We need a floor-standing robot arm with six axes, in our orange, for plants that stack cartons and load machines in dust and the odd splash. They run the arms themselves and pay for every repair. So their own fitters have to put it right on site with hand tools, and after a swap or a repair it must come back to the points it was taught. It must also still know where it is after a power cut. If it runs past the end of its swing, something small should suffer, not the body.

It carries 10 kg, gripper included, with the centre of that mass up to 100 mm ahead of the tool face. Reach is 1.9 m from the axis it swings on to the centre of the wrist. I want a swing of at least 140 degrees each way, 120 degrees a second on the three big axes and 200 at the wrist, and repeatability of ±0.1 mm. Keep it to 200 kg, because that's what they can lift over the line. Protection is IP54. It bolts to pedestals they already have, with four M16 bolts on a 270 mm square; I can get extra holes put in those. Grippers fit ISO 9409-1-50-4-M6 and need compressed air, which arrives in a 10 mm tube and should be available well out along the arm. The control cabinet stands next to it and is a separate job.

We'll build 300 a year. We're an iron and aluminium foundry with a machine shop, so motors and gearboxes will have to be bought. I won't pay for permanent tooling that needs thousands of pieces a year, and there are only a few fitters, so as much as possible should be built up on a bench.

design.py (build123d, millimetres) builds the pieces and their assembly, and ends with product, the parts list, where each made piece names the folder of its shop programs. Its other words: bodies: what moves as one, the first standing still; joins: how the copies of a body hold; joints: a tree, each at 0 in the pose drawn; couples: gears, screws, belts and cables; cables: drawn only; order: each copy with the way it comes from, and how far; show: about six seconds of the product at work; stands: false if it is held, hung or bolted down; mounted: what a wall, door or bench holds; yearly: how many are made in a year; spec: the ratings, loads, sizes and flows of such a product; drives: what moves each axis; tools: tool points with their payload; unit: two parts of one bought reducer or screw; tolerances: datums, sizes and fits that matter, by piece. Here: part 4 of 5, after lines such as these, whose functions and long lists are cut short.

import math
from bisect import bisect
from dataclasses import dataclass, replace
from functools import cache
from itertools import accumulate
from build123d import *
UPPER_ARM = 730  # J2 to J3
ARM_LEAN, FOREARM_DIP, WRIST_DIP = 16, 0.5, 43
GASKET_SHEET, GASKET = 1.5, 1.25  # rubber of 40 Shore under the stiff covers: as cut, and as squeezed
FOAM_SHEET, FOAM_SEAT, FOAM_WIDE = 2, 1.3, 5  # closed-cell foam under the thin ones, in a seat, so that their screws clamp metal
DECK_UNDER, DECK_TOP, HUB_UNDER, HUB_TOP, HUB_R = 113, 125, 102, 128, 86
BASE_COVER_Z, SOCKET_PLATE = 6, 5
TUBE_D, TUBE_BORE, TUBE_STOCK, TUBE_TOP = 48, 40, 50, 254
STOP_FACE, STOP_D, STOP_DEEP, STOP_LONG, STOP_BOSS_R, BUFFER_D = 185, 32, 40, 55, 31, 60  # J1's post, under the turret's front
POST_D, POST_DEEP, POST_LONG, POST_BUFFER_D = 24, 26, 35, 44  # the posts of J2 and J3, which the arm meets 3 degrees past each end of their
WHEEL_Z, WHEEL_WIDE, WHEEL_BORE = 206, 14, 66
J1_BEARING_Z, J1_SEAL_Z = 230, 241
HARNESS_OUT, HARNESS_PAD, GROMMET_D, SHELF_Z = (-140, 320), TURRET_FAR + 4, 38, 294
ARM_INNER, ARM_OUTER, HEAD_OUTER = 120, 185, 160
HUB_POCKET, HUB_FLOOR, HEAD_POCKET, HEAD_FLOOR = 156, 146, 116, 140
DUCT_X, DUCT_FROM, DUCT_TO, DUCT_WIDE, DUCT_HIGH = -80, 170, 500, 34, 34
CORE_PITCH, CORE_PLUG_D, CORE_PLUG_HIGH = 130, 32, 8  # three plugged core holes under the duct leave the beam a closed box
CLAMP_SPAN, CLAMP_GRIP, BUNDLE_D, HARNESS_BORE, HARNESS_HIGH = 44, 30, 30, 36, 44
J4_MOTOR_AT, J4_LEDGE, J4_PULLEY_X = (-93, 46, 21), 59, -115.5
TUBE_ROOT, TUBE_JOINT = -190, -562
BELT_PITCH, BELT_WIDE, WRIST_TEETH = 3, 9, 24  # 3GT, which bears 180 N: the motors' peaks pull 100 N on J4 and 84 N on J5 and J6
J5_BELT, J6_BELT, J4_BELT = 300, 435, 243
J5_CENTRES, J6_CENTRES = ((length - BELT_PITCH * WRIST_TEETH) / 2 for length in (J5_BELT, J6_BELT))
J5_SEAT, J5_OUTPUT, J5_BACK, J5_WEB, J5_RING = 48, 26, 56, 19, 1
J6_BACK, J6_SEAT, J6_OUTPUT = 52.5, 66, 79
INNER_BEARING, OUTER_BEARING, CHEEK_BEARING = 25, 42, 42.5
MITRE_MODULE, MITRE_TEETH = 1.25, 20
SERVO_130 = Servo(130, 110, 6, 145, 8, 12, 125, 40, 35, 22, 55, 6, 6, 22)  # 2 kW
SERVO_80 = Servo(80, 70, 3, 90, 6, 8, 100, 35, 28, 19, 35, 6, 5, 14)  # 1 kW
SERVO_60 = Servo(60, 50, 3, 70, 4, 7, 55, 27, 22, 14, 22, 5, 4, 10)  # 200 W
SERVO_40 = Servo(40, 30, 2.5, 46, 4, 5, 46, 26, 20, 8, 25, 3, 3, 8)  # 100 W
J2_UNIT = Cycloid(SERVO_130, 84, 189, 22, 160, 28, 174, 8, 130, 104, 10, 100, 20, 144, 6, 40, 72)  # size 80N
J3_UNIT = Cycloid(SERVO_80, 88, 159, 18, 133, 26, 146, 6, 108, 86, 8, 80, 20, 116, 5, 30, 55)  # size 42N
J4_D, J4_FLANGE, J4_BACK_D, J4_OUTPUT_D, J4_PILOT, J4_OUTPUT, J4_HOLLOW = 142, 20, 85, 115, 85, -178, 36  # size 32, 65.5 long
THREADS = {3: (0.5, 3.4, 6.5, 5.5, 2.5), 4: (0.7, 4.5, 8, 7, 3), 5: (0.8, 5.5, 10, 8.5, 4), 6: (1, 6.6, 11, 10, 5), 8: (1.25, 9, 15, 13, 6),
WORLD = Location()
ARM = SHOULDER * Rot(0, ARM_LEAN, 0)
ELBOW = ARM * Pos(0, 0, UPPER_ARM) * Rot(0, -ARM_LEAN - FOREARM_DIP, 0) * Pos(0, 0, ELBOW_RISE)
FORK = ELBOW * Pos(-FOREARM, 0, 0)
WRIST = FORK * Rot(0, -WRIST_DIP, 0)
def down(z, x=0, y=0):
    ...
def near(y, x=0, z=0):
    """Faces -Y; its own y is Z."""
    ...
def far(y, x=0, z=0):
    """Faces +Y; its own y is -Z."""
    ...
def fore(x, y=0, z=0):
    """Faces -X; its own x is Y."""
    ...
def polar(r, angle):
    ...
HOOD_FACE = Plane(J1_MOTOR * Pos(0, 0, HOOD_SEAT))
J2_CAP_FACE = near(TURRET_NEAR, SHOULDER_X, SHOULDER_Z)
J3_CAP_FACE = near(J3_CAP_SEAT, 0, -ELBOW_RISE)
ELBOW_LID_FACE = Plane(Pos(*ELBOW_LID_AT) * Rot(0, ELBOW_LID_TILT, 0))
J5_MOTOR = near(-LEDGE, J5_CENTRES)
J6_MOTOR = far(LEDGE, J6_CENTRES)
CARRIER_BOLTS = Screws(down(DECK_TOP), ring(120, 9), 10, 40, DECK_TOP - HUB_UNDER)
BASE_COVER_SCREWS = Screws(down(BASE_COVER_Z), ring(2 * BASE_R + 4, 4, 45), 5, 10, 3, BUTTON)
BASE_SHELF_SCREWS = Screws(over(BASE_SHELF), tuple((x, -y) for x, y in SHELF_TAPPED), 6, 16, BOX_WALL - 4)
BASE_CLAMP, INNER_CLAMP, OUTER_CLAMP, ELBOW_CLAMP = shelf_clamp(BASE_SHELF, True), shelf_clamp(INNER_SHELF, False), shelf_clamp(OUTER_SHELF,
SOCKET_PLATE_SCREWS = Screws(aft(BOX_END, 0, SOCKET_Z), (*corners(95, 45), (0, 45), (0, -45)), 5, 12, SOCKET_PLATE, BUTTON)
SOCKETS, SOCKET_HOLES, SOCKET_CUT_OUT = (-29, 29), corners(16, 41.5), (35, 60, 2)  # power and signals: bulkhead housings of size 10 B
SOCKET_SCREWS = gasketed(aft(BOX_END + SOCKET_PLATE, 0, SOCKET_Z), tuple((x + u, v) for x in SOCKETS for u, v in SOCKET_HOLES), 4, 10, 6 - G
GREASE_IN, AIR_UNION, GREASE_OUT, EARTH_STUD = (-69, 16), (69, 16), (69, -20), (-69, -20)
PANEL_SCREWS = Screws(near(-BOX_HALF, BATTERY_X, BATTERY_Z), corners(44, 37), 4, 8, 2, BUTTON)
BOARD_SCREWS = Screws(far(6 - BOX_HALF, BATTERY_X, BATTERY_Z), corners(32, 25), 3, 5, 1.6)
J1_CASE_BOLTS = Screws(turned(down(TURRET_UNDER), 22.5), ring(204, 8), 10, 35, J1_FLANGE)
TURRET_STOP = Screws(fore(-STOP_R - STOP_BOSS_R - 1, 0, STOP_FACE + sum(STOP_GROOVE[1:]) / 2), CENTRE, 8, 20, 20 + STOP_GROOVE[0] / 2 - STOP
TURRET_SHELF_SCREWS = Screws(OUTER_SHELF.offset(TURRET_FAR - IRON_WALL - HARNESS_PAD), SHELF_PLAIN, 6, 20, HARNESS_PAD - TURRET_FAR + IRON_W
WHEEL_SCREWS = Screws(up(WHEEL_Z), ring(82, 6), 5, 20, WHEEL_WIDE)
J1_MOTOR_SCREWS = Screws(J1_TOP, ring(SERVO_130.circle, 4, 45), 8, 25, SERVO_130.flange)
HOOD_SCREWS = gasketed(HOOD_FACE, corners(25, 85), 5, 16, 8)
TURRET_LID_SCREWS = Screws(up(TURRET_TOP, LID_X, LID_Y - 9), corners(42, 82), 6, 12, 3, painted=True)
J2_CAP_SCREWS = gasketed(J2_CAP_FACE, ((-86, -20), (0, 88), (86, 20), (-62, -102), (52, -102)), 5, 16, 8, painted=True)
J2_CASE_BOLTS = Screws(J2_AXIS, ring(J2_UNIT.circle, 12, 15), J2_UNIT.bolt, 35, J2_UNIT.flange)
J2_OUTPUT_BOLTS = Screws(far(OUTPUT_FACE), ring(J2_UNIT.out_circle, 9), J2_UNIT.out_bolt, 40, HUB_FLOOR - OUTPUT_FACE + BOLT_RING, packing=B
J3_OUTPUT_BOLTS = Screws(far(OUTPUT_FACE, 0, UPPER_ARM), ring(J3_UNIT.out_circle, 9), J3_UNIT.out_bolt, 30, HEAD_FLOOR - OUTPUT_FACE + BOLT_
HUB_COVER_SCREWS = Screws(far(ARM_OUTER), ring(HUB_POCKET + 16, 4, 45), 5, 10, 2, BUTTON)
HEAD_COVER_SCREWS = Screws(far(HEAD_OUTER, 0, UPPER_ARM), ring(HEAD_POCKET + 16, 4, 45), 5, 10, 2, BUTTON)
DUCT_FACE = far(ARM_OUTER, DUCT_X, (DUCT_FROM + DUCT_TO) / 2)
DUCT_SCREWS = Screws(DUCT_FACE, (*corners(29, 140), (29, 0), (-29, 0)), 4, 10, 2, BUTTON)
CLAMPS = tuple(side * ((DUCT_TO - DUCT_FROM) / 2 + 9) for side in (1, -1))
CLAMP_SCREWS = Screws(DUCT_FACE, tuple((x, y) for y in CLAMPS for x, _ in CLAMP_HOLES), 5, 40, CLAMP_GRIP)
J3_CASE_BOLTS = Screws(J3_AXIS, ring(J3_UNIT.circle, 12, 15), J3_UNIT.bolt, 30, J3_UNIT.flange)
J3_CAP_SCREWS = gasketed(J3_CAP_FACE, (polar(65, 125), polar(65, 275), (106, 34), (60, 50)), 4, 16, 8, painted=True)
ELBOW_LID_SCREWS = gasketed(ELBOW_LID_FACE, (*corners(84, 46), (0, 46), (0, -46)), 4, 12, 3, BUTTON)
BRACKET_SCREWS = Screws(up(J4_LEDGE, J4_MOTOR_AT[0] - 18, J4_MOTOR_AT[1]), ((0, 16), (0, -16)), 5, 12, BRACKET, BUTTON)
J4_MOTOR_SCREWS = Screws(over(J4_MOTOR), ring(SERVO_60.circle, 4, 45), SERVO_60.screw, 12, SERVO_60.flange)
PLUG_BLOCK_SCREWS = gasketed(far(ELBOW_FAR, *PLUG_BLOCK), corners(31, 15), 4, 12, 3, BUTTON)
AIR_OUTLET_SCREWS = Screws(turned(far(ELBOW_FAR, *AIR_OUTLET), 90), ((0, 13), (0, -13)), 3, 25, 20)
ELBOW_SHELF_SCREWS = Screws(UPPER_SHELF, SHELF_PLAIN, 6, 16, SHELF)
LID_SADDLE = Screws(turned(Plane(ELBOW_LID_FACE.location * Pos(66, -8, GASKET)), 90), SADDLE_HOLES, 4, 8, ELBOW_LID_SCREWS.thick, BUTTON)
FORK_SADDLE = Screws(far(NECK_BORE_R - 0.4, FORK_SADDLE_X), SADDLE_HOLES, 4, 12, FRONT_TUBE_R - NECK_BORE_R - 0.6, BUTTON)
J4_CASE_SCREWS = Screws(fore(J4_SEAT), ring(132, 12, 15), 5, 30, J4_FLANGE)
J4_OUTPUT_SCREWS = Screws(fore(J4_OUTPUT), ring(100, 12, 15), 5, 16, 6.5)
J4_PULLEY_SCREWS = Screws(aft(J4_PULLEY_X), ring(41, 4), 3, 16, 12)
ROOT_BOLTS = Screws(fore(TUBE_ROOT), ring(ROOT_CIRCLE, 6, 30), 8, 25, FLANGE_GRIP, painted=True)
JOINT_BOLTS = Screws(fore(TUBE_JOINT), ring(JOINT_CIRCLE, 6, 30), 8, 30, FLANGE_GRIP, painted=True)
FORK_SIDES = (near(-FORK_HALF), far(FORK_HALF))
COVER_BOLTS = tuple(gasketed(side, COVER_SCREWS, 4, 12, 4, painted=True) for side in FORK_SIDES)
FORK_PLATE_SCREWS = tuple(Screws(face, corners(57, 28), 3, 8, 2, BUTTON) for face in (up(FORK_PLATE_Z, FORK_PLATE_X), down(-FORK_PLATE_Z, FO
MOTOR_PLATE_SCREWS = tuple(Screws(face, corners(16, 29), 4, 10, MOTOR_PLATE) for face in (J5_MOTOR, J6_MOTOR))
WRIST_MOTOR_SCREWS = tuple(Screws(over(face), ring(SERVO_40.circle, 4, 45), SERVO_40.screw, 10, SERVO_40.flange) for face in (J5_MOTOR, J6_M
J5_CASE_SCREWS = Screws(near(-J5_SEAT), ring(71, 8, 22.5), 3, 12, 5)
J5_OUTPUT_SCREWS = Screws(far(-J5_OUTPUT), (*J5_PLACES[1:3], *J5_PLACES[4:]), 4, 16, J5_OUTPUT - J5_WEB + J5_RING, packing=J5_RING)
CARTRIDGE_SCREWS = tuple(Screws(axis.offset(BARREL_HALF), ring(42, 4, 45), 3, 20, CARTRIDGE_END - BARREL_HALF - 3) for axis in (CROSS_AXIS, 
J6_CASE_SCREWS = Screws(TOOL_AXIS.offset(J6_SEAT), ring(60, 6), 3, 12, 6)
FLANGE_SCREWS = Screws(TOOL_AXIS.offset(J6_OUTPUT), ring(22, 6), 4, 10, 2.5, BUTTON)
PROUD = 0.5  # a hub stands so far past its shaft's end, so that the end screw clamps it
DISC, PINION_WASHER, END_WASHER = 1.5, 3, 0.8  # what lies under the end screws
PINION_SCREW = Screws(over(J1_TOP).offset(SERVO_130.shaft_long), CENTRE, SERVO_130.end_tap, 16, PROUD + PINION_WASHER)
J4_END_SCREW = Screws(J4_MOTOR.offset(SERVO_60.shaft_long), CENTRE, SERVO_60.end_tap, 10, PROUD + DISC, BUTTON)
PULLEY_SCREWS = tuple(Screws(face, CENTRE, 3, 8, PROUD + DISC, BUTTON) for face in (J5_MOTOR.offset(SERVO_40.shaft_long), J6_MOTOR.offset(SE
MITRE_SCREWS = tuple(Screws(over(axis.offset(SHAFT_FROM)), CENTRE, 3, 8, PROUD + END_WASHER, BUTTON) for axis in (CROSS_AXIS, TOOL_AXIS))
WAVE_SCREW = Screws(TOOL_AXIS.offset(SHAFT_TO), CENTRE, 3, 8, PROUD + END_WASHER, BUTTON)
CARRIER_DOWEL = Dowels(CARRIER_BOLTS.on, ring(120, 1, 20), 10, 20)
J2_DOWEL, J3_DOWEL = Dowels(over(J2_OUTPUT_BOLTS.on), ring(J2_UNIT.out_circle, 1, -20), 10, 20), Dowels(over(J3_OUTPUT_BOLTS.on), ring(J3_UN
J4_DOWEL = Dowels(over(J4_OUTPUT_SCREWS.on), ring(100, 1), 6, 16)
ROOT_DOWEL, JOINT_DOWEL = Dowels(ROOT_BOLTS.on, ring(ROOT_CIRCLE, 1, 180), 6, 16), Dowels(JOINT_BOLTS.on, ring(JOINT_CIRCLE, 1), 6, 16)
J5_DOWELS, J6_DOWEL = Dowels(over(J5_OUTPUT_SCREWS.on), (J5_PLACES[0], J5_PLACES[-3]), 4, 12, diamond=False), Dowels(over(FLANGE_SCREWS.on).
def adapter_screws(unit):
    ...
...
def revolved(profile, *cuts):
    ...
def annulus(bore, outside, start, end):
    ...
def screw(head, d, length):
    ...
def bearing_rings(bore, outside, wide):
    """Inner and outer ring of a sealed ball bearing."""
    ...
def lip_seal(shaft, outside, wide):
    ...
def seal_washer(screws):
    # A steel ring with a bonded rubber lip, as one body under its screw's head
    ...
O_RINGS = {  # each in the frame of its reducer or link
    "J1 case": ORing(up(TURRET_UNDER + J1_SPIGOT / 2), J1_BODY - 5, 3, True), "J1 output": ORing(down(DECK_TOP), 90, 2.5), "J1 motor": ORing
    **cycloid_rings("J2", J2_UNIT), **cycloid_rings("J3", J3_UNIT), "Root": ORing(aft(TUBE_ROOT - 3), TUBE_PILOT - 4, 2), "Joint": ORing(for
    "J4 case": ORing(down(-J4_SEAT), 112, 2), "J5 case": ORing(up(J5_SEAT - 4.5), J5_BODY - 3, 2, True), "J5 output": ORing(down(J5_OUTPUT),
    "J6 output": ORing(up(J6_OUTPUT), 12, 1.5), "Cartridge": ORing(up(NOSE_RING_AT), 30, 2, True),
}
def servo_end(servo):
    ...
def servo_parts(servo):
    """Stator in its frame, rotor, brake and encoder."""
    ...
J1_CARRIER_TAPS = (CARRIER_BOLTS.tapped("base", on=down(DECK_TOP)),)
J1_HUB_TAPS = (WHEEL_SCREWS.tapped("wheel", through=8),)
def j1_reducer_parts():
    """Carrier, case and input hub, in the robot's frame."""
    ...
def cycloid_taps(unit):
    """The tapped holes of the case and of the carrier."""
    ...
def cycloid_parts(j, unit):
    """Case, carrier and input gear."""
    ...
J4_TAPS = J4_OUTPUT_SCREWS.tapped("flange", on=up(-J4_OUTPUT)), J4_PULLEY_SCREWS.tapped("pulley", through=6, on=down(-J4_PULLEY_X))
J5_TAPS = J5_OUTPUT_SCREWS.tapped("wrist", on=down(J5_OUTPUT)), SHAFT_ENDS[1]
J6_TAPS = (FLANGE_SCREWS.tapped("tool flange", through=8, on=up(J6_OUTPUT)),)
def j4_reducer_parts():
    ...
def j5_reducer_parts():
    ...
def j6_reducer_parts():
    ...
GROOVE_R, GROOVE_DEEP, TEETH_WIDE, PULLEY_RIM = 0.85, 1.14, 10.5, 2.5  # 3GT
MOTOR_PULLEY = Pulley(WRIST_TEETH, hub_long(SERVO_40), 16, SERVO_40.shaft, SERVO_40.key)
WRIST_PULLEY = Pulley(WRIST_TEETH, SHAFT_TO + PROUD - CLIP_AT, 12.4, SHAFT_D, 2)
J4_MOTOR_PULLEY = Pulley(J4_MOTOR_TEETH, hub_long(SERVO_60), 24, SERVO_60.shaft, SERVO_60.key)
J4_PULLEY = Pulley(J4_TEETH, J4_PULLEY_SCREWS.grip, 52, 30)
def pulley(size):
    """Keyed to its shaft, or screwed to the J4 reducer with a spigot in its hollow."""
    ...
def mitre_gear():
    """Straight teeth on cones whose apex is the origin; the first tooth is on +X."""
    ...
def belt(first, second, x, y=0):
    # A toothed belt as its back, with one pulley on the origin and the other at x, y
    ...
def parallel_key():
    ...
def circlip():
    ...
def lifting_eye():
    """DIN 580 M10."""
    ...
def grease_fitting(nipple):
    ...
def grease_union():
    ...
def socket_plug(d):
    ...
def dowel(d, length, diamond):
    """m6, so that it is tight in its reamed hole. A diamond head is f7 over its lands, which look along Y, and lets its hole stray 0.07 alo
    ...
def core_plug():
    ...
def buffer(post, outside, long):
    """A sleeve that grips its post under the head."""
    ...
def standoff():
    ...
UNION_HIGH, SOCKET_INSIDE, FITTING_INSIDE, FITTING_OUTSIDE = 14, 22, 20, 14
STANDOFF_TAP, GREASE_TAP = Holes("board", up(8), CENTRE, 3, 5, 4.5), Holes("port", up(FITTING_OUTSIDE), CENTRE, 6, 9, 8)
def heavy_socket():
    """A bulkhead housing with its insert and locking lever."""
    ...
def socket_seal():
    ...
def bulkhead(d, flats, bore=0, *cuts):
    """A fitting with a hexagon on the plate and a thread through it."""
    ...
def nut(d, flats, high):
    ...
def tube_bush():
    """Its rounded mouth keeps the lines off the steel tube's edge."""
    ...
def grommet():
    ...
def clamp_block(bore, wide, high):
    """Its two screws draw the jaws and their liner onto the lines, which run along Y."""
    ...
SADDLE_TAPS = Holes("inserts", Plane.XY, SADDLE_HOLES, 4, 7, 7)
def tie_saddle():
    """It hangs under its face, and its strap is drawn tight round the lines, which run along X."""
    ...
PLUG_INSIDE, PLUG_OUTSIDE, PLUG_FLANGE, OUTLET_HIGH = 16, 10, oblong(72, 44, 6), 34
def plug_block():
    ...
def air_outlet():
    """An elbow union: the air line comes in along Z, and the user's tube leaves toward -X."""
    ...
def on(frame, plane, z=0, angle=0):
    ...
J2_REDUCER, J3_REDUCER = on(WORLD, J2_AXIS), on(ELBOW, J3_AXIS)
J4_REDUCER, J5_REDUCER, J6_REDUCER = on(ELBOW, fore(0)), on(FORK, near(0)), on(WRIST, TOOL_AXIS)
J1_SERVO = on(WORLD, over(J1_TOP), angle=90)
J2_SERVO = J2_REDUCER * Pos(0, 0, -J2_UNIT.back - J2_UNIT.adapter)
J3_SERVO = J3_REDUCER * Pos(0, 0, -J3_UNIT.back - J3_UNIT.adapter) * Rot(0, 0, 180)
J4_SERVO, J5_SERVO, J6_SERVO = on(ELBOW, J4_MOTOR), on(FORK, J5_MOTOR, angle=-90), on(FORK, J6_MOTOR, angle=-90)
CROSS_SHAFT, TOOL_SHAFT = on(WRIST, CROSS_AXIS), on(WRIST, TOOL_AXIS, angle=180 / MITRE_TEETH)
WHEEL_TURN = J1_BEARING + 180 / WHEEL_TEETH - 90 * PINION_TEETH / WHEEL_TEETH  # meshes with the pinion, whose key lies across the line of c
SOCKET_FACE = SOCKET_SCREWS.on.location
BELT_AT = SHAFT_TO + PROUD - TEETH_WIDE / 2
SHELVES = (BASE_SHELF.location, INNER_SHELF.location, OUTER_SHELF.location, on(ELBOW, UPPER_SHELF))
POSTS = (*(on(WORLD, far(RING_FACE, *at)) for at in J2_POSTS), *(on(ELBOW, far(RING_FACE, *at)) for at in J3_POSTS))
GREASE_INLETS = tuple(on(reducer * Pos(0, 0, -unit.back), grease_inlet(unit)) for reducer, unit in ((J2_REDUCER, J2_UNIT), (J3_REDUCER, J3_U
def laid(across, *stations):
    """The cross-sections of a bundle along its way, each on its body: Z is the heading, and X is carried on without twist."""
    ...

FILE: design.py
def through(body, frame, clamp, high, *steps):
    """Stations in a clamp's bore, so far before and behind its middle."""
    sign = math.copysign(1, steps[-1] - steps[0] or 1)
    return [(body, on(frame, clamp.on), (0, step, high / 2), (0, sign, 0)) for step in steps]


# The harness is clamped on each side of J1, J2 and J3. Between the base's clamp and the turret's it has 0.6 m to twist in, 280 degrees a metre
# The free loops over J2 and J3 are 0.38 and 0.52 m long, and take up 0.35 and 0.43 m at the ends of their ranges
DUCT_Y = ARM_OUTER + DUCT_HIGH / 2
HARNESS = laid(
    (0, 0.94, 0.34), *through("base", WORLD, BASE_CLAMP, HARNESS_HIGH, -16, 16), ("base", WORLD, (70, 0, 42), (-1, 0, 0)), ("base", WORLD, (0, 0, HUB_UNDER), (0, 0, 1)), ("base", WORLD, (0, 0, TUBE_TOP - 7), (0, 0, 1)),
    ("turret", WORLD, (*polar(42, -110), TUBE_TOP + 35), (*polar(1, -110), 0)), ("turret", WORLD, (-78, -80, 290), (-1, 0, 0.1)), *through("turret", WORLD, INNER_CLAMP, HARNESS_HIGH, 16, -16),
    *(("turret", WORLD, (HARNESS_OUT[0], y, HARNESS_OUT[1]), (0, 1, 0)) for y in (HARNESS_PAD - 16, HARNESS_PAD + 5)), *through("turret", WORLD, OUTER_CLAMP, DUCT_HIGH, -9, 9),
    ("turret", WORLD, (-150, 290, 405), (-0.25, 0, 1)), *(("upper arm", ARM, (DUCT_X, DUCT_Y, z), (0, 0, 1)) for z in (DUCT_FROM - 20, DUCT_TO + 20)),
    ("elbow", ELBOW, (-25, 290, -70), (0.2, 0.5, 1)), ("elbow", ELBOW, (-95, 300, 10), (-1, -0.85, 0.25)), *through("elbow", ELBOW, ELBOW_CLAMP, DUCT_HIGH, -9, 0))
TO_TURRET, TO_ELBOW = HARNESS[:9], HARNESS[9:]

# Each screwed joint: the body that it moves with, the frame of its link, its screws
FASTENED = {
    "J1 carrier": ("base", WORLD, CARRIER_BOLTS), "base bracket": ("base", WORLD, BASE_SHELF_SCREWS), "base clamp": ("base", WORLD, BASE_CLAMP), "socket plate": ("base", WORLD, SOCKET_PLATE_SCREWS), "sockets": ("base", WORLD, SOCKET_SCREWS),
    "base cover": ("base", WORLD, BASE_COVER_SCREWS), "battery panel": ("base", WORLD, PANEL_SCREWS), "battery board": ("base", WORLD, BOARD_SCREWS),
    "J1 case": ("turret", WORLD, J1_CASE_BOLTS), "turret stop": ("turret", WORLD, TURRET_STOP), "J1 wheel": ("J1 input", Rot(0, 0, WHEEL_TURN), WHEEL_SCREWS), "J1 pinion": ("J1 rotor", WORLD, PINION_SCREW),
    "J1 motor": ("turret", WORLD, J1_MOTOR_SCREWS), "hood": ("turret", WORLD, HOOD_SCREWS), "turret lid": ("turret", WORLD, TURRET_LID_SCREWS), "J2 cap": ("turret", WORLD, J2_CAP_SCREWS),
    "turret brackets": ("turret", WORLD, TURRET_SHELF_SCREWS), "inner clamp": ("turret", WORLD, INNER_CLAMP), "outer clamp": ("turret", WORLD, OUTER_CLAMP),
    "J2 case": ("turret", WORLD, J2_CASE_BOLTS), "J2 motor flange": ("turret", J2_REDUCER, adapter_screws(J2_UNIT)), "J2 motor": ("turret", J2_REDUCER, motor_screws(J2_UNIT)), "J2 gear": ("J2 rotor", J2_REDUCER, gear_screw(J2_UNIT)),
    "J2 output": ("upper arm", ARM, J2_OUTPUT_BOLTS), "J3 output": ("upper arm", ARM, J3_OUTPUT_BOLTS), "hub cover": ("upper arm", ARM, HUB_COVER_SCREWS), "head cover": ("upper arm", ARM, HEAD_COVER_SCREWS),
    "duct": ("upper arm", ARM, DUCT_SCREWS), "clamps": ("upper arm", ARM, CLAMP_SCREWS),
    "J3 case": ("elbow", ELBOW, J3_CASE_BOLTS), "J3 motor flange": ("elbow", J3_REDUCER, adapter_screws(J3_UNIT)), "J3 motor": ("elbow", J3_REDUCER, motor_screws(J3_UNIT)), "J3 gear": ("J3 rotor", J3_REDUCER, gear_screw(J3_UNIT)),
    "J3 cap": ("elbow", ELBOW, J3_CAP_SCREWS), "elbow lid": ("elbow", ELBOW, ELBOW_LID_SCREWS), "J4 bracket": ("elbow", ELBOW, BRACKET_SCREWS), "J4 motor": ("elbow", ELBOW, J4_MOTOR_SCREWS),
    "plug block": ("elbow", ELBOW, PLUG_BLOCK_SCREWS), "air outlet": ("elbow", ELBOW, AIR_OUTLET_SCREWS), "J4 case": ("elbow", ELBOW, J4_CASE_SCREWS), "J4 pulley": ("J4 input", ELBOW, J4_PULLEY_SCREWS), "J4 motor pulley": ("J4 rotor", ELBOW, J4_END_SCREW),
    "elbow bracket": ("elbow", ELBOW, ELBOW_SHELF_SCREWS), "elbow clamp": ("elbow", ELBOW, ELBOW_CLAMP), "lid saddle": ("elbow", ELBOW, LID_SADDLE), "fork saddle": ("forearm", FORK, FORK_SADDLE),
    "J4 output": ("forearm", ELBOW, J4_OUTPUT_SCREWS), "root": ("forearm", ELBOW, ROOT_BOLTS), "joint": ("forearm", ELBOW, JOINT_BOLTS),
    "near cover": ("forearm", FORK, COVER_BOLTS[0]), "far cover": ("forearm", FORK, COVER_BOLTS[1]), "top plate": ("forearm", FORK, FORK_PLATE_SCREWS[0]), "bottom plate": ("forearm", FORK, FORK_PLATE_SCREWS[1]),
    "J5 plate": ("forearm", FORK, MOTOR_PLATE_SCREWS[0]), "J6 plate": ("forearm", FORK, MOTOR_PLATE_SCREWS[1]), "J5 motor": ("forearm", FORK, WRIST_MOTOR_SCREWS[0]), "J6 motor": ("forearm", FORK, WRIST_MOTOR_SCREWS[1]),
    "J5 case": ("forearm", FORK, J5_CASE_SCREWS), "J5 motor pulley": ("J5 rotor", FORK, PULLEY_SCREWS[0]), "J6 motor pulley": ("J6 rotor", FORK, PULLEY_SCREWS[1]),
    "J5 pulley": ("J5 input", FORK, PULLEY_SCREWS[2]), "J6 pulley": ("J6 cross shaft", WRIST, PULLEY_SCREWS[3]),
    "J5 output": ("wrist", WRIST, J5_OUTPUT_SCREWS), "cross cartridge": ("wrist", WRIST, CARTRIDGE_SCREWS[0]), "tool cartridge": ("wrist", WRIST, CARTRIDGE_SCREWS[1]), "J6 case": ("wrist", WRIST, J6_CASE_SCREWS),
    "cross gear": ("J6 cross shaft", WRIST, MITRE_SCREWS[0]), "tool gear": ("J6 input", WRIST, MITRE_SCREWS[1]), "wave generator": ("J6 input", WRIST, WAVE_SCREW), "tool flange": ("tool", WRIST, FLANGE_SCREWS),
}
# The joints that are clocked: their dowels, and the copy that these are pressed into
DOWELLED = {
    "J1 carrier": (CARRIER_DOWEL, "J1 reducer carrier-1"), "J2 output": (J2_DOWEL, "Upper arm-1"), "J3 output": (J3_DOWEL, "Upper arm-1"), "J4 output": (J4_DOWEL, "J4 flange-1"),
    "root": (ROOT_DOWEL, "J4 flange-1"), "joint": (JOINT_DOWEL, "Forearm tube-1"), "J5 output": (J5_DOWELS, "Wrist body-1"), "tool flange": (J6_DOWEL, "Tool flange-1"),
}


def screws_named(piece):
    return [frame * seat * screw(s.head, s.d, s.length) for _, frame, s in FASTENED.values() if s.piece == piece for seat in s.seats()]


def dowels_named(piece):
    return [FASTENED[joint][1] * seat * dowel(pins.d, pins.length, pins.diamond) for joint, (pins, _) in DOWELLED.items() if pins.piece == piece for seat in pins.seats()]


if __name__ == "__main__":
    big, middle, small, tiny = (servo_parts(servo) for servo in (SERVO_130, SERVO_80, SERVO_60, SERVO_40))
    j1_unit, j2_unit, j3_unit = j1_reducer_parts(), cycloid_parts("J2", J2_UNIT), cycloid_parts("J3", J3_UNIT)
    j4_unit, j5_unit, j6_unit = j4_reducer_parts(), j5_reducer_parts(), j6_reducer_parts()
    rings_6812, rings_6810, rings_608 = bearing_rings(60, 78, 10), bearing_rings(50, 65, 7), bearing_rings(*BEARING_608)
    big_servos, wrist_servos, shafts = (J1_SERVO, J2_SERVO), (J5_SERVO, J6_SERVO), (CROSS_SHAFT, TOOL_SHAFT)
    seats_608 = [shaft * Pos(0, 0, z) for shaft in shafts for z in (INNER_BEARING, OUTER_BEARING)]
    grease_lines = [SOCKET_FACE * Pos(*at) for at in (GREASE_IN, GREASE_OUT)]
    inlets = [grease_lines[0] * Pos(0, 0, FITTING_OUTSIDE), *GREASE_INLETS]
    outlets = [grease_lines[1] * Pos(0, 0, FITTING_OUTSIDE), *(on(ARM, floor) * Pos(*at) for floor in (far(HUB_FLOOR), far(HEAD_FLOOR, 0, UPPER_ARM)) for at in GREASE_PORTS)]
    rubber, foam = (GASKET - GASKET_SHEET) / 2, -(FOAM_SEAT + FOAM_SHEET) / 2  # a gasket is drawn as cut, in the middle of its gap
    seal_seat = lambda unit: Pos(0, 0, unit.servo.pilot_high + 2 - unit.back - unit.adapter)
    each = lambda piece, places: [place * piece for place in places]
    wheel = Rot(0, 0, WHEEL_TURN)

    assembly = Compound(children=[
        make_base(),  # Base-1
        Pos(0, 0, HUB_UNDER) * make_cable_tube(),  # Cable tube-1
        Pos(0, 0, TUBE_TOP) * tube_bush(),  # Tube bush-1
        on(WORLD, STOP_SEAT) * make_stop_post(),  # Stop post-1
        on(WORLD, STOP_SEAT) * buffer(STOP_D, BUFFER_D, STOP_LONG),  # Stop buffer-1
        *each(make_buffer_post(), POSTS),  # Buffer post
        *each(buffer(POST_D, POST_BUFFER_D, POST_LONG), POSTS),  # Post buffer
        *each(socket_plug(8), [Pos(x, y, DECK_TOP - 1) for x, y in FIXTURE_HOLES]),  # Deck plug
        *each(make_clamp_bracket(), SHELVES),  # Clamp bracket
        *each(clamp_block(HARNESS_BORE, 30, HARNESS_HIGH), [on(WORLD, screws.on) for screws in (BASE_CLAMP, INNER_CLAMP)]),  # Harness clamp
        on(WORLD, SOCKET_PLATE_SCREWS.on, foam) * make_socket_gasket(),  # Socket gasket-1
        on(WORLD, SOCKET_PLATE_SCREWS.on) * make_socket_plate(),  # Socket plate-1
        *each(socket_seal(), [SOCKET_FACE * Pos(x, 0, rubber) for x in SOCKETS]),  # Socket seal
        SOCKET_FACE * Pos(SOCKETS[0], 0, GASKET) * heavy_socket(),  # Power socket-1
        SOCKET_FACE * Pos(SOCKETS[1], 0, GASKET) * heavy_socket(),  # Signal socket-1
        SOCKET_FACE * Pos(*AIR_UNION) * bulkhead(AIR_THREAD, 24, 8),  # Air union-1
        SOCKET_FACE * Pos(*AIR_UNION, -SOCKET_PLATE - 6) * nut(AIR_THREAD, 24, 6),  # Union nut-1
        SOCKET_FACE * Pos(*EARTH_STUD) * bulkhead(EARTH_THREAD, 10),  # Earth stud-1
        SOCKET_FACE * Pos(*EARTH_STUD, -SOCKET_PLATE - 5.2) * nut(EARTH_THREAD, 10, 5.2),  # Earth nut-1
        *each(bulkhead(GREASE_THREAD, 14, 4, GREASE_TAP), grease_lines),  # Grease bulkhead
        *each(nut(GREASE_THREAD, 16, 5), [line * Pos(0, 0, -SOCKET_PLATE - 5) for line in grease_lines]),  # Bulkhead nut
        *each(grease_union(), [on(WORLD, down(HUB_UNDER)) * Pos(x, y) for x, y in J1_GREASE_PORTS]),  # Grease union
        on(WORLD, BASE_COVER_SCREWS.on, foam) * make_base_gasket(),  # Base gasket-1
        on(WORLD, BASE_COVER_SCREWS.on) * make_base_cover(),  # Base cover-1
        on(WORLD, PANEL_SCREWS.on, foam) * make_battery_gasket(),  # Battery gasket-1
        on(WORLD, PANEL_SCREWS.on) * make_battery_panel(),  # Battery panel-1
        *each(standoff(), [on(WORLD, BOARD_SCREWS.on, -8) * Pos(x, y) for x, y in BOARD_SCREWS.points]),  # Standoff
        on(WORLD, BOARD_SCREWS.on) * make_battery_board(),  # Battery board-1
        *each(grease_fitting(True), inlets),  # Grease nipple
        *each(grease_fitting(False), outlets),  # Drain plug
        j1_unit[0],  # J1 reducer carrier-1
        j1_unit[1],  # J1 reducer case-1
        wheel * j1_unit[2],  # J1 reducer input-1
        O_RINGS["J1 case"].seated(),  # J1 case O-ring-1
        O_RINGS["J1 output"].seated(),  # J1 output O-ring-1
        O_RINGS["J1 motor"].seated(),  # J1 motor O-ring-1
        wheel * Pos(0, 0, WHEEL_Z) * make_j1_wheel(),  # J1 wheel-1
        Pos(0, 0, J1_BEARING_Z) * rings_6812[0],  # Bearing 6812 inner-1
        Pos(0, 0, J1_BEARING_Z) * rings_6812[1],  # Bearing 6812 outer-1
        on(WORLD, down(J1_SEAL_Z + 8)) * lip_seal(TUBE_D, 62, 8),  # J1 seal-1
        make_turret(),  # Turret-1
        *each(big[0], big_servos),  # Stator 2 kW
        *each(big[1], big_servos),  # Rotor 2 kW
        *each(big[2], big_servos),  # Brake 2 kW
        *each(big[3], big_servos),  # Encoder 2 kW
        J1_SERVO * Pos(0, 0, shoulder(SERVO_130)) * make_j1_pinion(),  # J1 pinion-1
        on(WORLD, PINION_SCREW.on, PROUD) * make_pinion_washer(),  # Pinion washer-1
        on(WORLD, HOOD_FACE, rubber) * make_hood_gasket(),  # Hood gasket-1
        on(WORLD, HOOD_FACE, GASKET) * make_j1_hood(),  # J1 hood-1
        on(WORLD, TURRET_LID_SCREWS.on, foam) * make_turret_lid_gasket(),  # Turret lid gasket-1
        on(WORLD, TURRET_LID_SCREWS.on) * make_turret_lid(),  # Turret lid-1
        *each(lifting_eye(), [on(WORLD, seat) for seat in EYE_SEATS]),  # Lifting eye
        on(WORLD, J1_VENT, -2) * socket_plug(10),  # Vent plug-1
        TO_ELBOW[1][1] * Pos(0, 0, -5) * grommet(),  # Grommet-1
        J2_REDUCER * j2_unit[0],  # J2 reducer case-1
        J2_REDUCER * Rot(0, 0, ARM_LEAN) * j2_unit[1],  # J2 reducer carrier-1
        J2_REDUCER * j2_unit[2],  # J2 input gear-1
        J2_REDUCER * seal_washer(gear_screw(J2_UNIT)),  # J2 gear washer-1
        J2_REDUCER * O_RINGS["J2 flange"].seated(),  # J2 flange O-ring-1
        J2_REDUCER * O_RINGS["J2 case"].seated(),  # J2 case O-ring-1
        J2_REDUCER * O_RINGS["J2 output"].seated(),  # J2 output O-ring-1
        J2_REDUCER * Pos(0, 0, -J2_UNIT.back) * make_j2_motor_flange(),  # J2 motor flange-1
        J2_REDUCER * seal_seat(J2_UNIT) * lip_seal(J2_UNIT.hub, J2_UNIT.hub + 12, SEAL_WIDE),  # J2 seal-1
        on(WORLD, J2_CAP_FACE, rubber) * make_j2_cap_gasket(),  # J2 cap gasket-1
        on(WORLD, J2_CAP_FACE, GASKET) * make_j2_cap(),  # J2 cap-1
        ARM * make_upper_arm(),  # Upper arm-1
        on(ARM, far(HUB_FLOOR)) * make_j2_bolt_ring(),  # J2 bolt ring-1
        on(ARM, far(HEAD_FLOOR, 0, UPPER_ARM)) * make_j3_bolt_ring(),  # J3 bolt ring-1
        on(ARM, HUB_COVER_SCREWS.on) * make_hub_cover(),  # Hub cover-1
        on(ARM, HEAD_COVER_SCREWS.on) * make_head_cover(),  # Head cover-1
        on(ARM, DUCT_FACE) * make_cable_duct(),  # Cable duct-1
        *each(core_plug(), [on(ARM, hole, -CORE_PLUG_HIGH - 0.5) for hole in CORE_HOLES]),  # Core plug
        *each(clamp_block(BUNDLE_D, 16, DUCT_HIGH), [*(on(ARM, DUCT_FACE) * Pos(0, y) for y in CLAMPS), on(WORLD, OUTER_CLAMP.on), on(ELBOW, ELBOW_CLAMP.on)]),  # Cable clamp
        *each(tie_saddle(), [on(ELBOW, LID_SADDLE.on), on(FORK, FORK_SADDLE.on)]),  # Tie saddle
        ELBOW * make_elbow_housing(),  # Elbow housing-1
        J3_REDUCER * j3_unit[0],  # J3 reducer case-1
        J3_REDUCER * Rot(0, 0, ARM_LEAN + FOREARM_DIP) * j3_unit[1],  # J3 reducer carrier-1
        J3_REDUCER * Rot(0, 0, 180) * j3_unit[2],  # J3 input gear-1
        J3_REDUCER * seal_washer(gear_screw(J3_UNIT)),  # J3 gear washer-1
        J3_REDUCER * O_RINGS["J3 flange"].seated(),  # J3 flange O-ring-1
        J3_REDUCER * O_RINGS["J3 case"].seated(),  # J3 case O-ring-1
        J3_REDUCER * O_RINGS["J3 output"].seated(),  # J3 output O-ring-1
        J3_REDUCER * Pos(0, 0, -J3_UNIT.back) * make_j3_motor_flange(),  # J3 motor flange-1
        J3_REDUCER * seal_seat(J3_UNIT) * lip_seal(J3_UNIT.hub, J3_UNIT.hub + 12, SEAL_WIDE),  # J3 seal-1
        J3_SERVO * middle[0],  # Stator 1 kW-1
        J3_SERVO * middle[1],  # Rotor 1 kW-1
        J3_SERVO * middle[2],  # Brake 1 kW-1
        J3_SERVO * middle[3],  # Encoder 1 kW-1
        on(ELBOW, J3_CAP_FACE, rubber) * make_j3_cap_gasket(),  # J3 cap gasket-1
        on(ELBOW, J3_CAP_FACE, GASKET) * make_j3_cap(),  # J3 cap-1
        on(ELBOW, ELBOW_LID_FACE, rubber) * make_elbow_lid_gasket(),  # Elbow lid gasket-1
        on(ELBOW, ELBOW_LID_FACE, GASKET) * make_elbow_lid(),  # Elbow lid-1
        on(ELBOW, PLUG_BLOCK_SCREWS.on, rubber) * rubber_gasket(PLUG_FLANGE, PLUG_WINDOW, PLUG_BLOCK_SCREWS),  # Plug block seal-1
        on(ELBOW, PLUG_BLOCK_SCREWS.on, GASKET) * plug_block(),  # Plug block-1
        on(ELBOW, AIR_OUTLET_SCREWS.on) * air_outlet(),  # Air outlet-1
        J4_SERVO * small[0],  # Stator 200 W-1
        J4_SERVO * small[1],  # Rotor 200 W-1
        J4_SERVO * small[2],  # Brake 200 W-1
        J4_SERVO * small[3],  # Encoder 200 W-1
        J4_SERVO * make_j4_bracket(),  # J4 bracket-1
        J4_SERVO * Pos(0, 0, shoulder(SERVO_60)) * pulley(J4_MOTOR_PULLEY),  # J4 motor pulley-1
        on(ELBOW, J4_END_SCREW.on, PROUD) * make_j4_pulley_washer(),  # J4 pulley washer-1
        on(ELBOW, fore(J4_PULLEY_X + TEETH_WIDE / 2)) * belt(J4_PULLEY, J4_MOTOR_PULLEY, J4_MOTOR_AT[1], -J4_MOTOR_AT[2]),  # J4 belt-1
        on(ELBOW, fore(J4_PULLEY_X + J4_PULLEY.long)) * pulley(J4_PULLEY),  # J4 pulley-1
        J4_REDUCER * j4_unit[0],  # J4 reducer case-1
        J4_REDUCER * j4_unit[1],  # J4 reducer output-1
        J4_REDUCER * j4_unit[2],  # J4 wave generator-1
        J4_REDUCER * O_RINGS["J4 case"].seated(),  # J4 case O-ring-1
        on(ELBOW, fore(J4_OUTPUT)) * make_j4_flange(),  # J4 flange-1
        on(ELBOW, fore(TUBE_ROOT - 3)) * make_cable_sleeve(),  # Cable sleeve-1
        ELBOW * make_forearm_tube(),  # Forearm tube-1
        ELBOW * O_RINGS["Root"].seated(),  # Root O-ring-1
        ELBOW * O_RINGS["Joint"].seated(),  # Joint O-ring-1
        FORK * make_fork(),  # Fork-1
        *each(make_fork_gasket(), [on(FORK, side, rubber) for side in FORK_SIDES]),  # Fork gasket
        *each(make_fork_cover(), [on(FORK, side, GASKET) for side in FORK_SIDES]),  # Fork cover
        *each(make_fork_plate_gasket(), [on(FORK, screws.on, foam) for screws in FORK_PLATE_SCREWS]),  # Fork plate gasket
        *each(make_fork_plate(), [on(FORK, screws.on) for screws in FORK_PLATE_SCREWS]),  # Fork plate
        *each(tiny[0], wrist_servos),  # Stator 100 W
        *each(tiny[1], wrist_servos),  # Rotor 100 W
        *each(tiny[2], wrist_servos),  # Brake 100 W
        *each(tiny[3], wrist_servos),  # Encoder 100 W
        *each(make_motor_plate(), [on(FORK, face) for face in (J5_MOTOR, J6_MOTOR)]),  # Motor plate
        *each(pulley(MOTOR_PULLEY), [servo * Pos(0, 0, shoulder(SERVO_40)) for servo in wrist_servos]),  # Motor pulley
        *each(pulley(WRIST_PULLEY), [axis * Pos(0, 0, CLIP_AT) for axis in (J5_REDUCER, CROSS_SHAFT)]),  # Wrist pulley
        *each(make_pulley_disc(), [on(FORK, screws.on, PROUD) for screws in PULLEY_SCREWS]),  # Pulley disc

        on(FORK, near(-BELT_AT)) * belt(WRIST_PULLEY, MOTOR_PULLEY, J5_CENTRES),  # J5 belt-1
        on(FORK, far(BELT_AT)) * belt(WRIST_PULLEY, MOTOR_PULLEY, J6_CENTRES),  # J6 belt-1
        J5_REDUCER * j5_unit[0],  # J5 reducer case-1
        on(WRIST, near(0)) * j5_unit[1],  # J5 reducer output-1
        J5_REDUCER * j5_unit[2],  # J5 wave generator-1
        J5_REDUCER * O_RINGS["J5 case"].seated(),  # J5 case O-ring-1
        J5_REDUCER * O_RINGS["J5 output"].seated(),  # J5 output O-ring-1
        WRIST * make_wrist_body(),  # Wrist body-1
        on(WRIST, far(-J5_WEB)) * make_j5_bolt_ring(),  # J5 bolt ring-1
        *each(socket_plug(6), [on(WRIST, port, -1) for port in WRIST_PORTS]),  # Wrist plug
        CROSS_SHAFT * Pos(0, 0, CHEEK_BEARING) * rings_6810[0],  # Bearing 6810 inner-1
        CROSS_SHAFT * Pos(0, 0, CHEEK_BEARING) * rings_6810[1],  # Bearing 6810 outer-1
        *each(make_bearing_cartridge(), (CROSS_SHAFT, J6_REDUCER)),  # Bearing cartridge
        *each(O_RINGS["Cartridge"].seated(), shafts),  # Cartridge O-ring
        *each(lip_seal(COLLAR_D, BEARING_608[1], SEAL_WIDE), [on(shaft, down(OUTER_BEARING)) for shaft in shafts]),  # Cartridge seal
        *each(rings_608[0], seats_608),  # Bearing 608 inner
        *each(rings_608[1], seats_608),  # Bearing 608 outer
        *each(circlip(), [shaft * Pos(0, 0, CLIP_AT) for shaft in shafts]),  # Circlip
        *each(make_mitre_shaft(), shafts),  # Mitre shaft
        *each(parallel_key(), [shaft * Pos(0, 0, z) for shaft in shafts for z in KEY_AT]),  # Key
        *each(mitre_gear(), shafts),  # Mitre gear
        *each(revolved(annulus(3.2, 9, 0, END_WASHER)), [on(WRIST, screws.on, PROUD) for screws in (*MITRE_SCREWS, WAVE_SCREW)]),  # End washer
        J6_REDUCER * j6_unit[0],  # J6 reducer case-1
        J6_REDUCER * j6_unit[1],  # J6 reducer output-1
        TOOL_SHAFT * j6_unit[2],  # J6 wave generator-1
        J6_REDUCER * O_RINGS["J6 case"].seated(),  # J6 case O-ring-1
        J6_REDUCER * O_RINGS["J6 output"].seated(),  # J6 output O-ring-1
        J6_REDUCER * Pos(0, 0, J6_OUTPUT) * make_tool_flange(),  # Tool flange-1
        *dowels_named("Dowel 3x8"),  # Dowel 3x8
        *dowels_named("Dowel 4x12"),  # Dowel 4x12
        *dowels_named("Dowel 6x16"),  # Dowel 6x16
        *dowels_named("Dowel 8x16"),  # Dowel 8x16
        *dowels_named("Dowel 10x20"),  # Dowel 10x20
        *screws_named("Button screw M3x8"),  # Button screw M3x8
        *screws_named("Button screw M4x8"),  # Button screw M4x8
        *screws_named("Button screw M4x10"),  # Button screw M4x10
        *screws_named("Button screw M4x12"),  # Button screw M4x12
        *screws_named("Button screw M5x10"),  # Button screw M5x10
        *screws_named("Button screw M5x12"),  # Button screw M5x12
        *screws_named("Cap screw M3x5"),  # Cap screw M3x5
        *screws_named("Cap screw M3x12"),  # Cap screw M3x12
        *screws_named("Cap screw M3x16"),  # Cap screw M3x16
        *screws_named("Cap screw M3x20"),  # Cap screw M3x20
        *screws_named("Cap screw M3x25"),  # Cap screw M3x25
        *screws_named("Cap screw M4x10"),  # Cap screw M4x10
        *screws_named("Cap screw M4x12"),  # Cap screw M4x12
        *screws_named("Cap screw M4x16"),  # Cap screw M4x16
        *screws_named("Cap screw M5x16"),  # Cap screw M5x16
        *screws_named("Cap screw M5x20"),  # Cap screw M5x20
        *screws_named("Cap screw M5x30"),  # Cap screw M5x30
        *screws_named("Cap screw M5x40"),  # Cap screw M5x40
        *screws_named("Cap screw M6x16"),  # Cap screw M6x16
        *screws_named("Cap screw M6x20"),  # Cap screw M6x20
        *screws_named("Cap screw M6x30"),  # Cap screw M6x30
        *screws_named("Cap screw M8x20"),  # Cap screw M8x20
        *screws_named("Cap screw M8x25"),  # Cap screw M8x25
        *screws_named("Cap screw M8x30"),  # Cap screw M8x30
        *screws_named("Cap screw M8x35"),  # Cap screw M8x35
        *screws_named("Cap screw M10x35"),  # Cap screw M10x35
        *screws_named("Cap screw M10x40"),  # Cap screw M10x40
        *screws_named("Painted screw M4x12"),  # Painted screw M4x12
        *screws_named("Painted screw M4x16"),  # Painted screw M4x16
        *screws_named("Painted screw M5x16"),  # Painted screw M5x16
        *screws_named("Painted screw M6x12"),  # Painted screw M6x12
        *screws_named("Painted screw M8x25"),  # Painted screw M8x25
        *screws_named("Painted screw M8x30"),  # Painted screw M8x30
    ])


# ================================================================ The product
ORANGE, DARK = "#f26a28 paint", "blackened steel"
A356, STEEL, ALU, ALU_SHEET = "aluminium A356", "mild steel S235", "aluminium 6061-T6", "aluminium 5052-H32"


def spot(frame, *point):
    return [round(v, 3) for v in (frame * Pos(*point)).position]


def way(frame, *direction):
    return [round(v, 6) for v in ((frame * Pos(*direction)).position - frame.position).normalized()]


def copies(name, *numbers):
    return [f"{name}-{n}" for n in numbers or (1,)]


def ones(*names):
    return [f"{name}-1" for name in names]


def screws_of(joint):
    """The names of a joint's screws."""
    piece, before = FASTENED[joint][2].piece, 0
    for name, (_, _, screws) in FASTENED.items():
        if name == joint:
            return copies(piece, *range(before + 1, before + 1 + len(screws.points)))
        before += len(screws.points) * (screws.piece == piece)


def dowels_of(joint):
    """The names of a joint's dowels."""
    pins, joints = DOWELLED[joint][0], list(DOWELLED)
    before = sum(len(DOWELLED[name][0].points) for name in joints[:joints.index(joint)] if DOWELLED[name][0].piece == pins.piece)
    return copies(pins.piece, *range(before + 1, before + 1 + len(pins.points)))


def made(name, material, finish):
    return {name: {"folder": name.lower().replace(" ", "_"), "material": material, "finish": finish}}


def bought(name, what, material=None, finish=None, grams=None, taps=(), threads=()):
    given = {"bought": what, "material": material, "finish": finish, "grams": grams, "threads": [*threads, *(thread for holes in taps for thread in holes.listed())]}
    return {name: {key: value for key, value in given.items() if value}}


def male(d, pitch, start, end):
    return [{"male": True, "d": d, "pitch": pitch, "from": [0, 0, start], "to": [0, 0, end]}]


def servo_pieces(power, servo, rating, grams):
    what = f"AC servo motor {power} {rating}, {servo.frame} frame, with {'shaft seal, ' * (servo is SERVO_130)}thermal protector, 24 V spring brake and absolute encoder"
    looks = (("Stator", "aluminium 6061-T6", "black paint"), ("Rotor", "steel C45", "steel"), ("Brake", "steel C45", "dark grey paint"), ("Encoder", "PA6-GF30", "black plastic"))
    return {name: piece for (part, material, finish), mass in zip(looks, grams) for name, piece in bought(f"{part} {power}", what, material, finish, mass, [servo_end(servo)] * (part == "Rotor")).items()}


def reducer_pieces(what, *parts):
    return {name: piece for part, grams, taps in parts for name, piece in bought(part, what, "alloy steel 42CrMo4", DARK if "case" in part else "steel", grams, taps).items()}


def servo_copies(power, n=1):
    return [f"{part} {power}-{n}" for part in ("Stator", "Brake", "Encoder", "Rotor")]


MOTORS = {"J1": servo_copies("2 kW"), "J2": servo_copies("2 kW", 2), "J3": servo_copies("1 kW"), "J4": servo_copies("200 W"), "J5": servo_copies("100 W"), "J6": servo_copies("100 W", 2)}

pieces = {
    **made("Base", "cast iron", ORANGE), **made("Turret", "ductile iron", ORANGE),
    **{name: piece for part in ("J1 hood", "J2 cap", "J3 cap", "Upper arm", "Elbow housing", "Forearm tube", "Fork", "Fork cover", "Wrist body") for name, piece in made(part, A356, ORANGE).items()},
    **{name: piece for part in ("Hub cover", "Head cover", "Fork plate", "Turret lid") for name, piece in made(part, ALU_SHEET, ORANGE).items()},
    **{name: piece for part in ("Base cover", "Socket plate", "Motor plate", "J4 bracket", "Clamp bracket", "Pulley disc", "J4 pulley washer", "Pinion washer") for name, piece in made(part, STEEL, "zinc steel").items()},
    **{name: piece for part in ("J2 motor flange", "J3 motor flange", "Cable sleeve") for name, piece in made(part, ALU, "aluminium").items()},
    **made("Battery panel", STEEL, ORANGE), **made("Cable duct", STEEL, ORANGE), **made("Elbow lid", STEEL, ORANGE),
    **{name: piece for part in ("J2 bolt ring", "J3 bolt ring", "J5 bolt ring") for name, piece in made(part, "structural steel S355", "zinc steel").items()},
    **{name: piece for part in ("Hood gasket", "J2 cap gasket", "J3 cap gasket", "Elbow lid gasket", "Fork gasket") for name, piece in made(part, "rubber NBR", "black rubber").items()},
    **{name: piece for part in ("Base gasket", "Socket gasket", "Battery gasket", "Turret lid gasket", "Fork plate gasket") for name, piece in made(part, "foam", "black rubber").items()},
    **made("Cable tube", "steel C45", DARK), **made("Stop post", STEEL, DARK), **made("Buffer post", "alloy steel 42CrMo4", DARK), **made("J1 wheel", "case-hardening steel 16MnCr5", "steel"), **made("J1 pinion", "case-hardening steel 16MnCr5", "steel"),
    **made("J4 flange", "steel C45", ORANGE), **made("Bearing cartridge", "steel C45", "steel"), **made("Mitre shaft", "alloy steel 42CrMo4", "steel"),
    **made("Tool flange", "steel C45", DARK), **made("Battery board", "FR4", "green plastic"),
    **servo_pieces("2 kW", SERVO_130, "9.55 N m 2000 rpm (3000 at most)", (5000, 2300, 1700, 300)), **servo_pieces("1 kW", SERVO_80, "3.18 N m 3000 rpm (5000 at most)", (1700, 750, 600, 120)),
    **servo_pieces("200 W", SERVO_60, "0.64 N m 3000 rpm (5000 at most)", (560, 260, 300, 70)), **servo_pieces("100 W", SERVO_40, "0.32 N m 3000 rpm (6000 at most)", (260, 130, 150, 40)),
    **reducer_pieces("hollow cycloidal reducer size 50C, 32.54:1, 490 N m, with main bearings", ("J1 reducer carrier", 7900, J1_CARRIER_TAPS), ("J1 reducer case", 5400, ()), ("J1 reducer input", 900, J1_HUB_TAPS)),
    **reducer_pieces("cycloidal reducer size 80N, 121:1, 784 N m, with main bearings", ("J2 reducer case", 4000, cycloid_taps(J2_UNIT)[:1]), ("J2 reducer carrier", 5300, cycloid_taps(J2_UNIT)[1:]), ("J2 input gear", 400, ())),
    **reducer_pieces("cycloidal reducer size 42N, 126:1, 412 N m, with main bearings", ("J3 reducer case", 2800, cycloid_taps(J3_UNIT)[:1]), ("J3 reducer carrier", 3400, cycloid_taps(J3_UNIT)[1:]), ("J3 input gear", 150, ())),
    **reducer_pieces("hollow strain wave reducer size 32, 80:1, 118 N m, sealed, with crossed-roller bearing for 580 N m", ("J4 reducer case", 1300, ()), ("J4 reducer output", 1600, J4_TAPS[:1]), ("J4 wave generator", 570, J4_TAPS[1:])),
    **reducer_pieces("flat strain wave reducer size 20, 100:1, 28 N m, sealed, with crossed-roller bearing and input shaft", ("J5 reducer case", 390, ()), ("J5 reducer output", 210, J5_TAPS[:1]), ("J5 wave generator", 90, J5_TAPS[1:])),
    **reducer_pieces("flat strain wave reducer size 17, 100:1, 16 N m, with sealed crossed-roller bearing", ("J6 reducer case", 160, ()), ("J6 reducer output", 100, J6_TAPS), ("J6 wave generator", 80, ())),
    **{name: piece for part in ("inner", "outer") for number, what in (("608", "BEARING 608"), ("6810", "ball bearing 6810-2RS 50x65x7"), ("6812", "ball bearing 6812-2RS 60x78x10"))
       for name, piece in bought(f"Bearing {number} {part}", what, "bearing steel 100Cr6", "steel").items()},
    **{name: piece for part, size in (("J1 seal", "48x62x8"), ("J2 seal", "40x52x7"), ("J3 seal", "30x42x7"), ("Cartridge seal", "11x22x7")) for name, piece in bought(part, f"radial shaft seal DIN 3760 {size}", "rubber NBR", "black rubber").items()},
    **{name: piece for part, size in (("J2 gear washer", "M6 6.7x10x1"), ("J3 gear washer", "M5 5.7x9x1")) for name, piece in bought(part, f"bonded seal washer {size}, steel with NBR lip", "steel C45", "zinc steel").items()},
    **{name: piece for part, size in O_RINGS.items() for name, piece in bought(f"{part} O-ring", f"ORING {size.bore}x{size.cord}", "rubber NBR", "black rubber").items()},
    **{name: piece for part, long in (("J4 belt", J4_BELT), ("J5 belt", J5_BELT), ("J6 belt", J6_BELT)) for name, piece in bought(part, f"timing belt {long}-3GT-{BELT_WIDE}", "rubber CR", "black rubber").items()},
    **{name: piece for part, size in (("Motor pulley", MOTOR_PULLEY), ("Wrist pulley", WRIST_PULLEY), ("J4 motor pulley", J4_MOTOR_PULLEY), ("J4 pulley", J4_PULLEY))
       for name, piece in bought(part, f"timing pulley 3GT, {size.teeth} teeth, hard anodised, bore {size.bore} with {f'keyway {size.key}' if size.key else 'spigot and four holes'}", ALU, "aluminium").items()},
    **{name: piece for pins, _ in DOWELLED.values() for name, piece in bought(pins.piece, f"hardened diamond locating pin {pins.d}m6x{pins.length}, head f7" if pins.diamond else f"hardened dowel pin ISO 8734 {pins.d}m6x{pins.length}", "bearing steel 100Cr6", "steel").items()},
    **bought("Mitre gear", f"hardened mitre gear, module {MITRE_MODULE}, {MITRE_TEETH} teeth, bore 8 with keyway", "case-hardening steel 16MnCr5", "steel", 30),
    **bought("Key", "parallel key DIN 6885 A 2x2x8", "steel C45", "steel"), **bought("Circlip", "circlip DIN 472 22x1", "spring steel", DARK), **bought("End washer", "large washer ISO 7093 3.2x9x0.8", STEEL, "zinc steel"),
    **bought("Stop buffer", "polyurethane spring 60x32x50, 90 Shore A", "TPU", "black plastic", 125), **bought("Post buffer", "polyurethane spring 44x24x30, 90 Shore A", "TPU", "black plastic", 40),
    **bought("Grommet", "slit cable grommet 38, for lines of 15, 12 and 10", "rubber EPDM", "black rubber"), **bought("Tube bush", "end bush for steel tube of 40 bore", "PA6", "black plastic"),
    **bought("Cable clamp", "cable clamp block 30 with rubber liner", "PA6", "black plastic"), **bought("Harness clamp", "cable clamp block 36 with elastomer jaws", "PA6", "black plastic"),
    **bought("Tie saddle", "cable saddle with strap and two M4 inserts", "PA6", "black plastic", taps=[SADDLE_TAPS]), **bought("Standoff", "blind self-clinching standoff M3x8", STEEL, "zinc steel", taps=[STANDOFF_TAP]),
    **bought("Core plug", f"core plug DIN 443 {CORE_PLUG_D}", STEEL, "zinc steel"),
    **bought("Power socket", "heavy-duty socket size 10 B, 24 poles 16 A 400 V in three modules, with earth, keyed, in bulkhead housing", "aluminium A380", "grey paint", 260),
    **bought("Signal socket", "heavy-duty socket size 10 B, 42 poles 10 A 250 V with screen, keyed, in bulkhead housing", "aluminium A380", "grey paint", 240),
    **bought("Plug block", "modular bulkhead connector with keyed plugs, 12 poles 16 A 400 V with earth, and inserts for brakes and encoders, in a die-cast frame", "aluminium A380", "grey paint", 130),
    **bought("Socket seal", "flange gasket size 10 B", "rubber NBR", "black rubber"), **bought("Plug block seal", "flange gasket 72x44", "rubber NBR", "black rubber"),
    **bought("Air union", "bulkhead push-in union for 10 mm tube, M20x1", "brass C360", "nickel", threads=male(AIR_THREAD, 1, 0, -FITTING_INSIDE)),
    **bought("Union nut", "lock nut M20x1", "brass C360", "nickel", threads=[{**male(AIR_THREAD, 1, 0, 6)[0], "male": False}]),
    **bought("Air outlet", "self-sealing push-in elbow union for 10 mm tube, with mounting holes", "PBT-GF30", "light grey plastic", 30),
    **bought("Earth stud", "earthing stud M6", "brass C360", "brass", threads=male(EARTH_THREAD, 1, 0, -FITTING_INSIDE)), **bought("Earth nut", "ISO4032 M6"),
    **bought("Grease bulkhead", "bulkhead union M10x1 for 6 mm tube, with an M6 port", "brass C360", "nickel", taps=[GREASE_TAP], threads=male(GREASE_THREAD, 1, 0, -FITTING_INSIDE)), **bought("Bulkhead nut", "ISO4035 M10x1"),
    **bought("Grease union", "straight union M6 for 6 mm tube", "brass C360", "nickel", threads=male(6, 1, 0, -6)),
    **{name: piece for part, d in (("Deck plug", 8), ("Vent plug", 10), ("Wrist plug", 6)) for name, piece in bought(part, f"sealing socket plug M{d}", STEEL, "zinc steel", threads=male(d, THREADS[d][0], 0, -d)).items()},
    **bought("Lifting eye", "lifting eye bolt DIN 580 M10", "steel C45", "zinc steel", 110, threads=male(10, 1.5, 0, -17)),
    **bought("Grease nipple", "grease nipple DIN 71412 A M6", STEEL, "zinc steel", threads=male(6, 1, 0, -6)), **bought("Drain plug", "hexagon screw plug M6", STEEL, "zinc steel", threads=male(6, 1, 0, -6)),
    **{name: piece for _, _, screws in FASTENED.values() for name, piece in bought(screws.piece, screws.size, finish=ORANGE if screws.painted else None).items()},
}

bodies = {
    "base": ones("Base", "J1 reducer carrier"),
    "turret": [*ones("Turret", "J1 reducer case", "J1 case O-ring", "J1 motor O-ring", "Bearing 6812 outer", "J1 seal", "Hood gasket", "J1 hood", "Turret lid gasket", "Turret lid", "Vent plug", "Grommet", "Stop post", "Stop buffer",
                     "J2 reducer case", "J2 flange O-ring", "J2 case O-ring", "J2 motor flange", "J2 seal", "J2 cap gasket", "J2 cap"), *MOTORS["J1"][:3], *MOTORS["J2"][:3],
               *copies("Lifting eye", 1, 2, 3), *copies("Buffer post", 1, 2), *copies("Post buffer", 1, 2), *copies("Clamp bracket", 2, 3), "Harness clamp-2", "Cable clamp-3", "Grease nipple-2"],
    "J1 input": ones("J1 reducer input", "J1 wheel", "Bearing 6812 inner"),
    "J1 rotor": [MOTORS["J1"][3], *ones("J1 pinion", "Pinion washer")],
    "J2 rotor": [MOTORS["J2"][3], *ones("J2 input gear", "J2 gear washer")],
    "upper arm": [*ones("Upper arm", "J2 reducer carrier", "J3 reducer carrier", "J2 output O-ring", "J3 output O-ring", "J2 bolt ring", "J3 bolt ring", "Hub cover", "Head cover", "Cable duct"),
                  *copies("Cable clamp", 1, 2), *copies("Core plug", 1, 2, 3), *copies("Drain plug", 2, 3, 4, 5)],
    "elbow": [*ones("Elbow housing", "J3 reducer case", "J3 flange O-ring", "J3 case O-ring", "J3 motor flange", "J3 seal", "J3 cap gasket", "J3 cap", "Elbow lid gasket", "Elbow lid",
                    "Plug block seal", "Plug block", "Air outlet", "J4 bracket", "J4 belt", "J4 reducer case", "J4 case O-ring", "Tie saddle"), *MOTORS["J3"][:3], *MOTORS["J4"][:3],
              *copies("Buffer post", 3, 4), *copies("Post buffer", 3, 4), "Clamp bracket-4", "Cable clamp-4", "Grease nipple-3"],
    "J3 rotor": [MOTORS["J3"][3], *ones("J3 input gear", "J3 gear washer")],
    "J4 input": ones("J4 wave generator", "J4 pulley"),
    "J4 rotor": [MOTORS["J4"][3], *ones("J4 motor pulley", "J4 pulley washer")],
    "forearm": [*ones("Forearm tube", "J4 reducer output", "J4 flange", "Cable sleeve", "Root O-ring", "Joint O-ring", "Fork", "J5 belt", "J6 belt", "J5 reducer case", "J5 case O-ring", "Bearing 6810 outer"), *MOTORS["J5"][:3], *MOTORS["J6"][:3],
                *(copy for name in ("Fork gasket", "Fork cover", "Fork plate gasket", "Fork plate", "Motor plate") for copy in copies(name, 1, 2)), "Tie saddle-2"],
    "J5 input": ["J5 wave generator-1", "Wrist pulley-1", "Pulley disc-3"],
    "J5 rotor": [MOTORS["J5"][3], "Motor pulley-1", "Pulley disc-1"],
    "J6 rotor": [MOTORS["J6"][3], "Motor pulley-2", "Pulley disc-2"],
    "wrist": [*ones("Wrist body", "J5 reducer output", "J5 output O-ring", "J5 bolt ring", "Bearing 6810 inner", "J6 reducer case", "J6 case O-ring"), *copies("Bearing 608 outer", 1, 2, 3, 4),
              *(copy for name in ("Bearing cartridge", "Cartridge O-ring", "Cartridge seal", "Circlip", "Wrist plug") for copy in copies(name, 1, 2))],
    "J6 cross shaft": [*ones("Mitre shaft", "Mitre gear", "End washer"), "Wrist pulley-2", "Pulley disc-4", *copies("Key", 1, 2), *copies("Bearing 608 inner", 1, 2)],
    "J6 input": ["Mitre shaft-2", "Mitre gear-2", "J6 wave generator-1", *copies("End washer", 2, 3), *copies("Key", 3, 4), *copies("Bearing 608 inner", 3, 4)],
    "tool": ones("Tool flange", "J6 reducer output", "J6 output O-ring"),
}
for joint, (body, _, _) in FASTENED.items():
    bodies[body] += screws_of(joint) + (dowels_of(joint) if joint in DOWELLED else [])


def hinge(name, parent, child, frame, sweep=None):
    return {"name": name, "type": "hinge", "on": parent, "moves": child, "at": spot(frame, 0, 0, 0), "axis": way(frame, 0, 0, 1), **({"range": sweep} if sweep else {})}


def put(names, frame, direction, travel):
    return {"put": [names] if isinstance(names, str) else names, "from": way(frame, *direction), "travel": travel}


def along(names, frame, travel):
    """Put in along the frame's own Z: from above, or with a negative travel from below."""
    return put(names, frame, (0, 0, travel), abs(travel))


def drive_in(*joints):
    return [along(screws_of(joint), FASTENED[joint][1] * FASTENED[joint][2].on.location, FASTENED[joint][2].length + 10) for joint in joints]


def pinned(joint):
    return along(dowels_of(joint), on(FASTENED[joint][1], DOWELLED[joint][0].on), DOWELLED[joint][0].length)


def by_path(name, frame, *moves):
    return {"put": [name], "path": [[round(v, 3) for v in (frame * Pos(*move)).position - frame.position] for move in moves]}


def laid_in_scallops(joint):
    """Bolts that are laid in from the side and then driven home."""
    _, frame, screws = FASTENED[joint]
    return [by_path(name, frame * screws.on.location, (0, 0, screws.length + 10), (x, y, 0)) for name, (x, y) in zip(screws_of(joint), screws.points)]


def group(name, first, *steps):
    return {"group": name, "steps": [{"put": [first] if isinstance(first, str) else first}, *steps]}


def sprung_in(*names):
    """O-rings are stretched over their pilots or pushed into their grooves, and circlips are squeezed into their bores."""
    return [{"put": [name], "in_place": "opened"} for name in names]


def looped(*belts):
    return {"put": ones(*belts), "in_place": "wound"}  # endless belts, slipped over their pulleys while the motors are loose
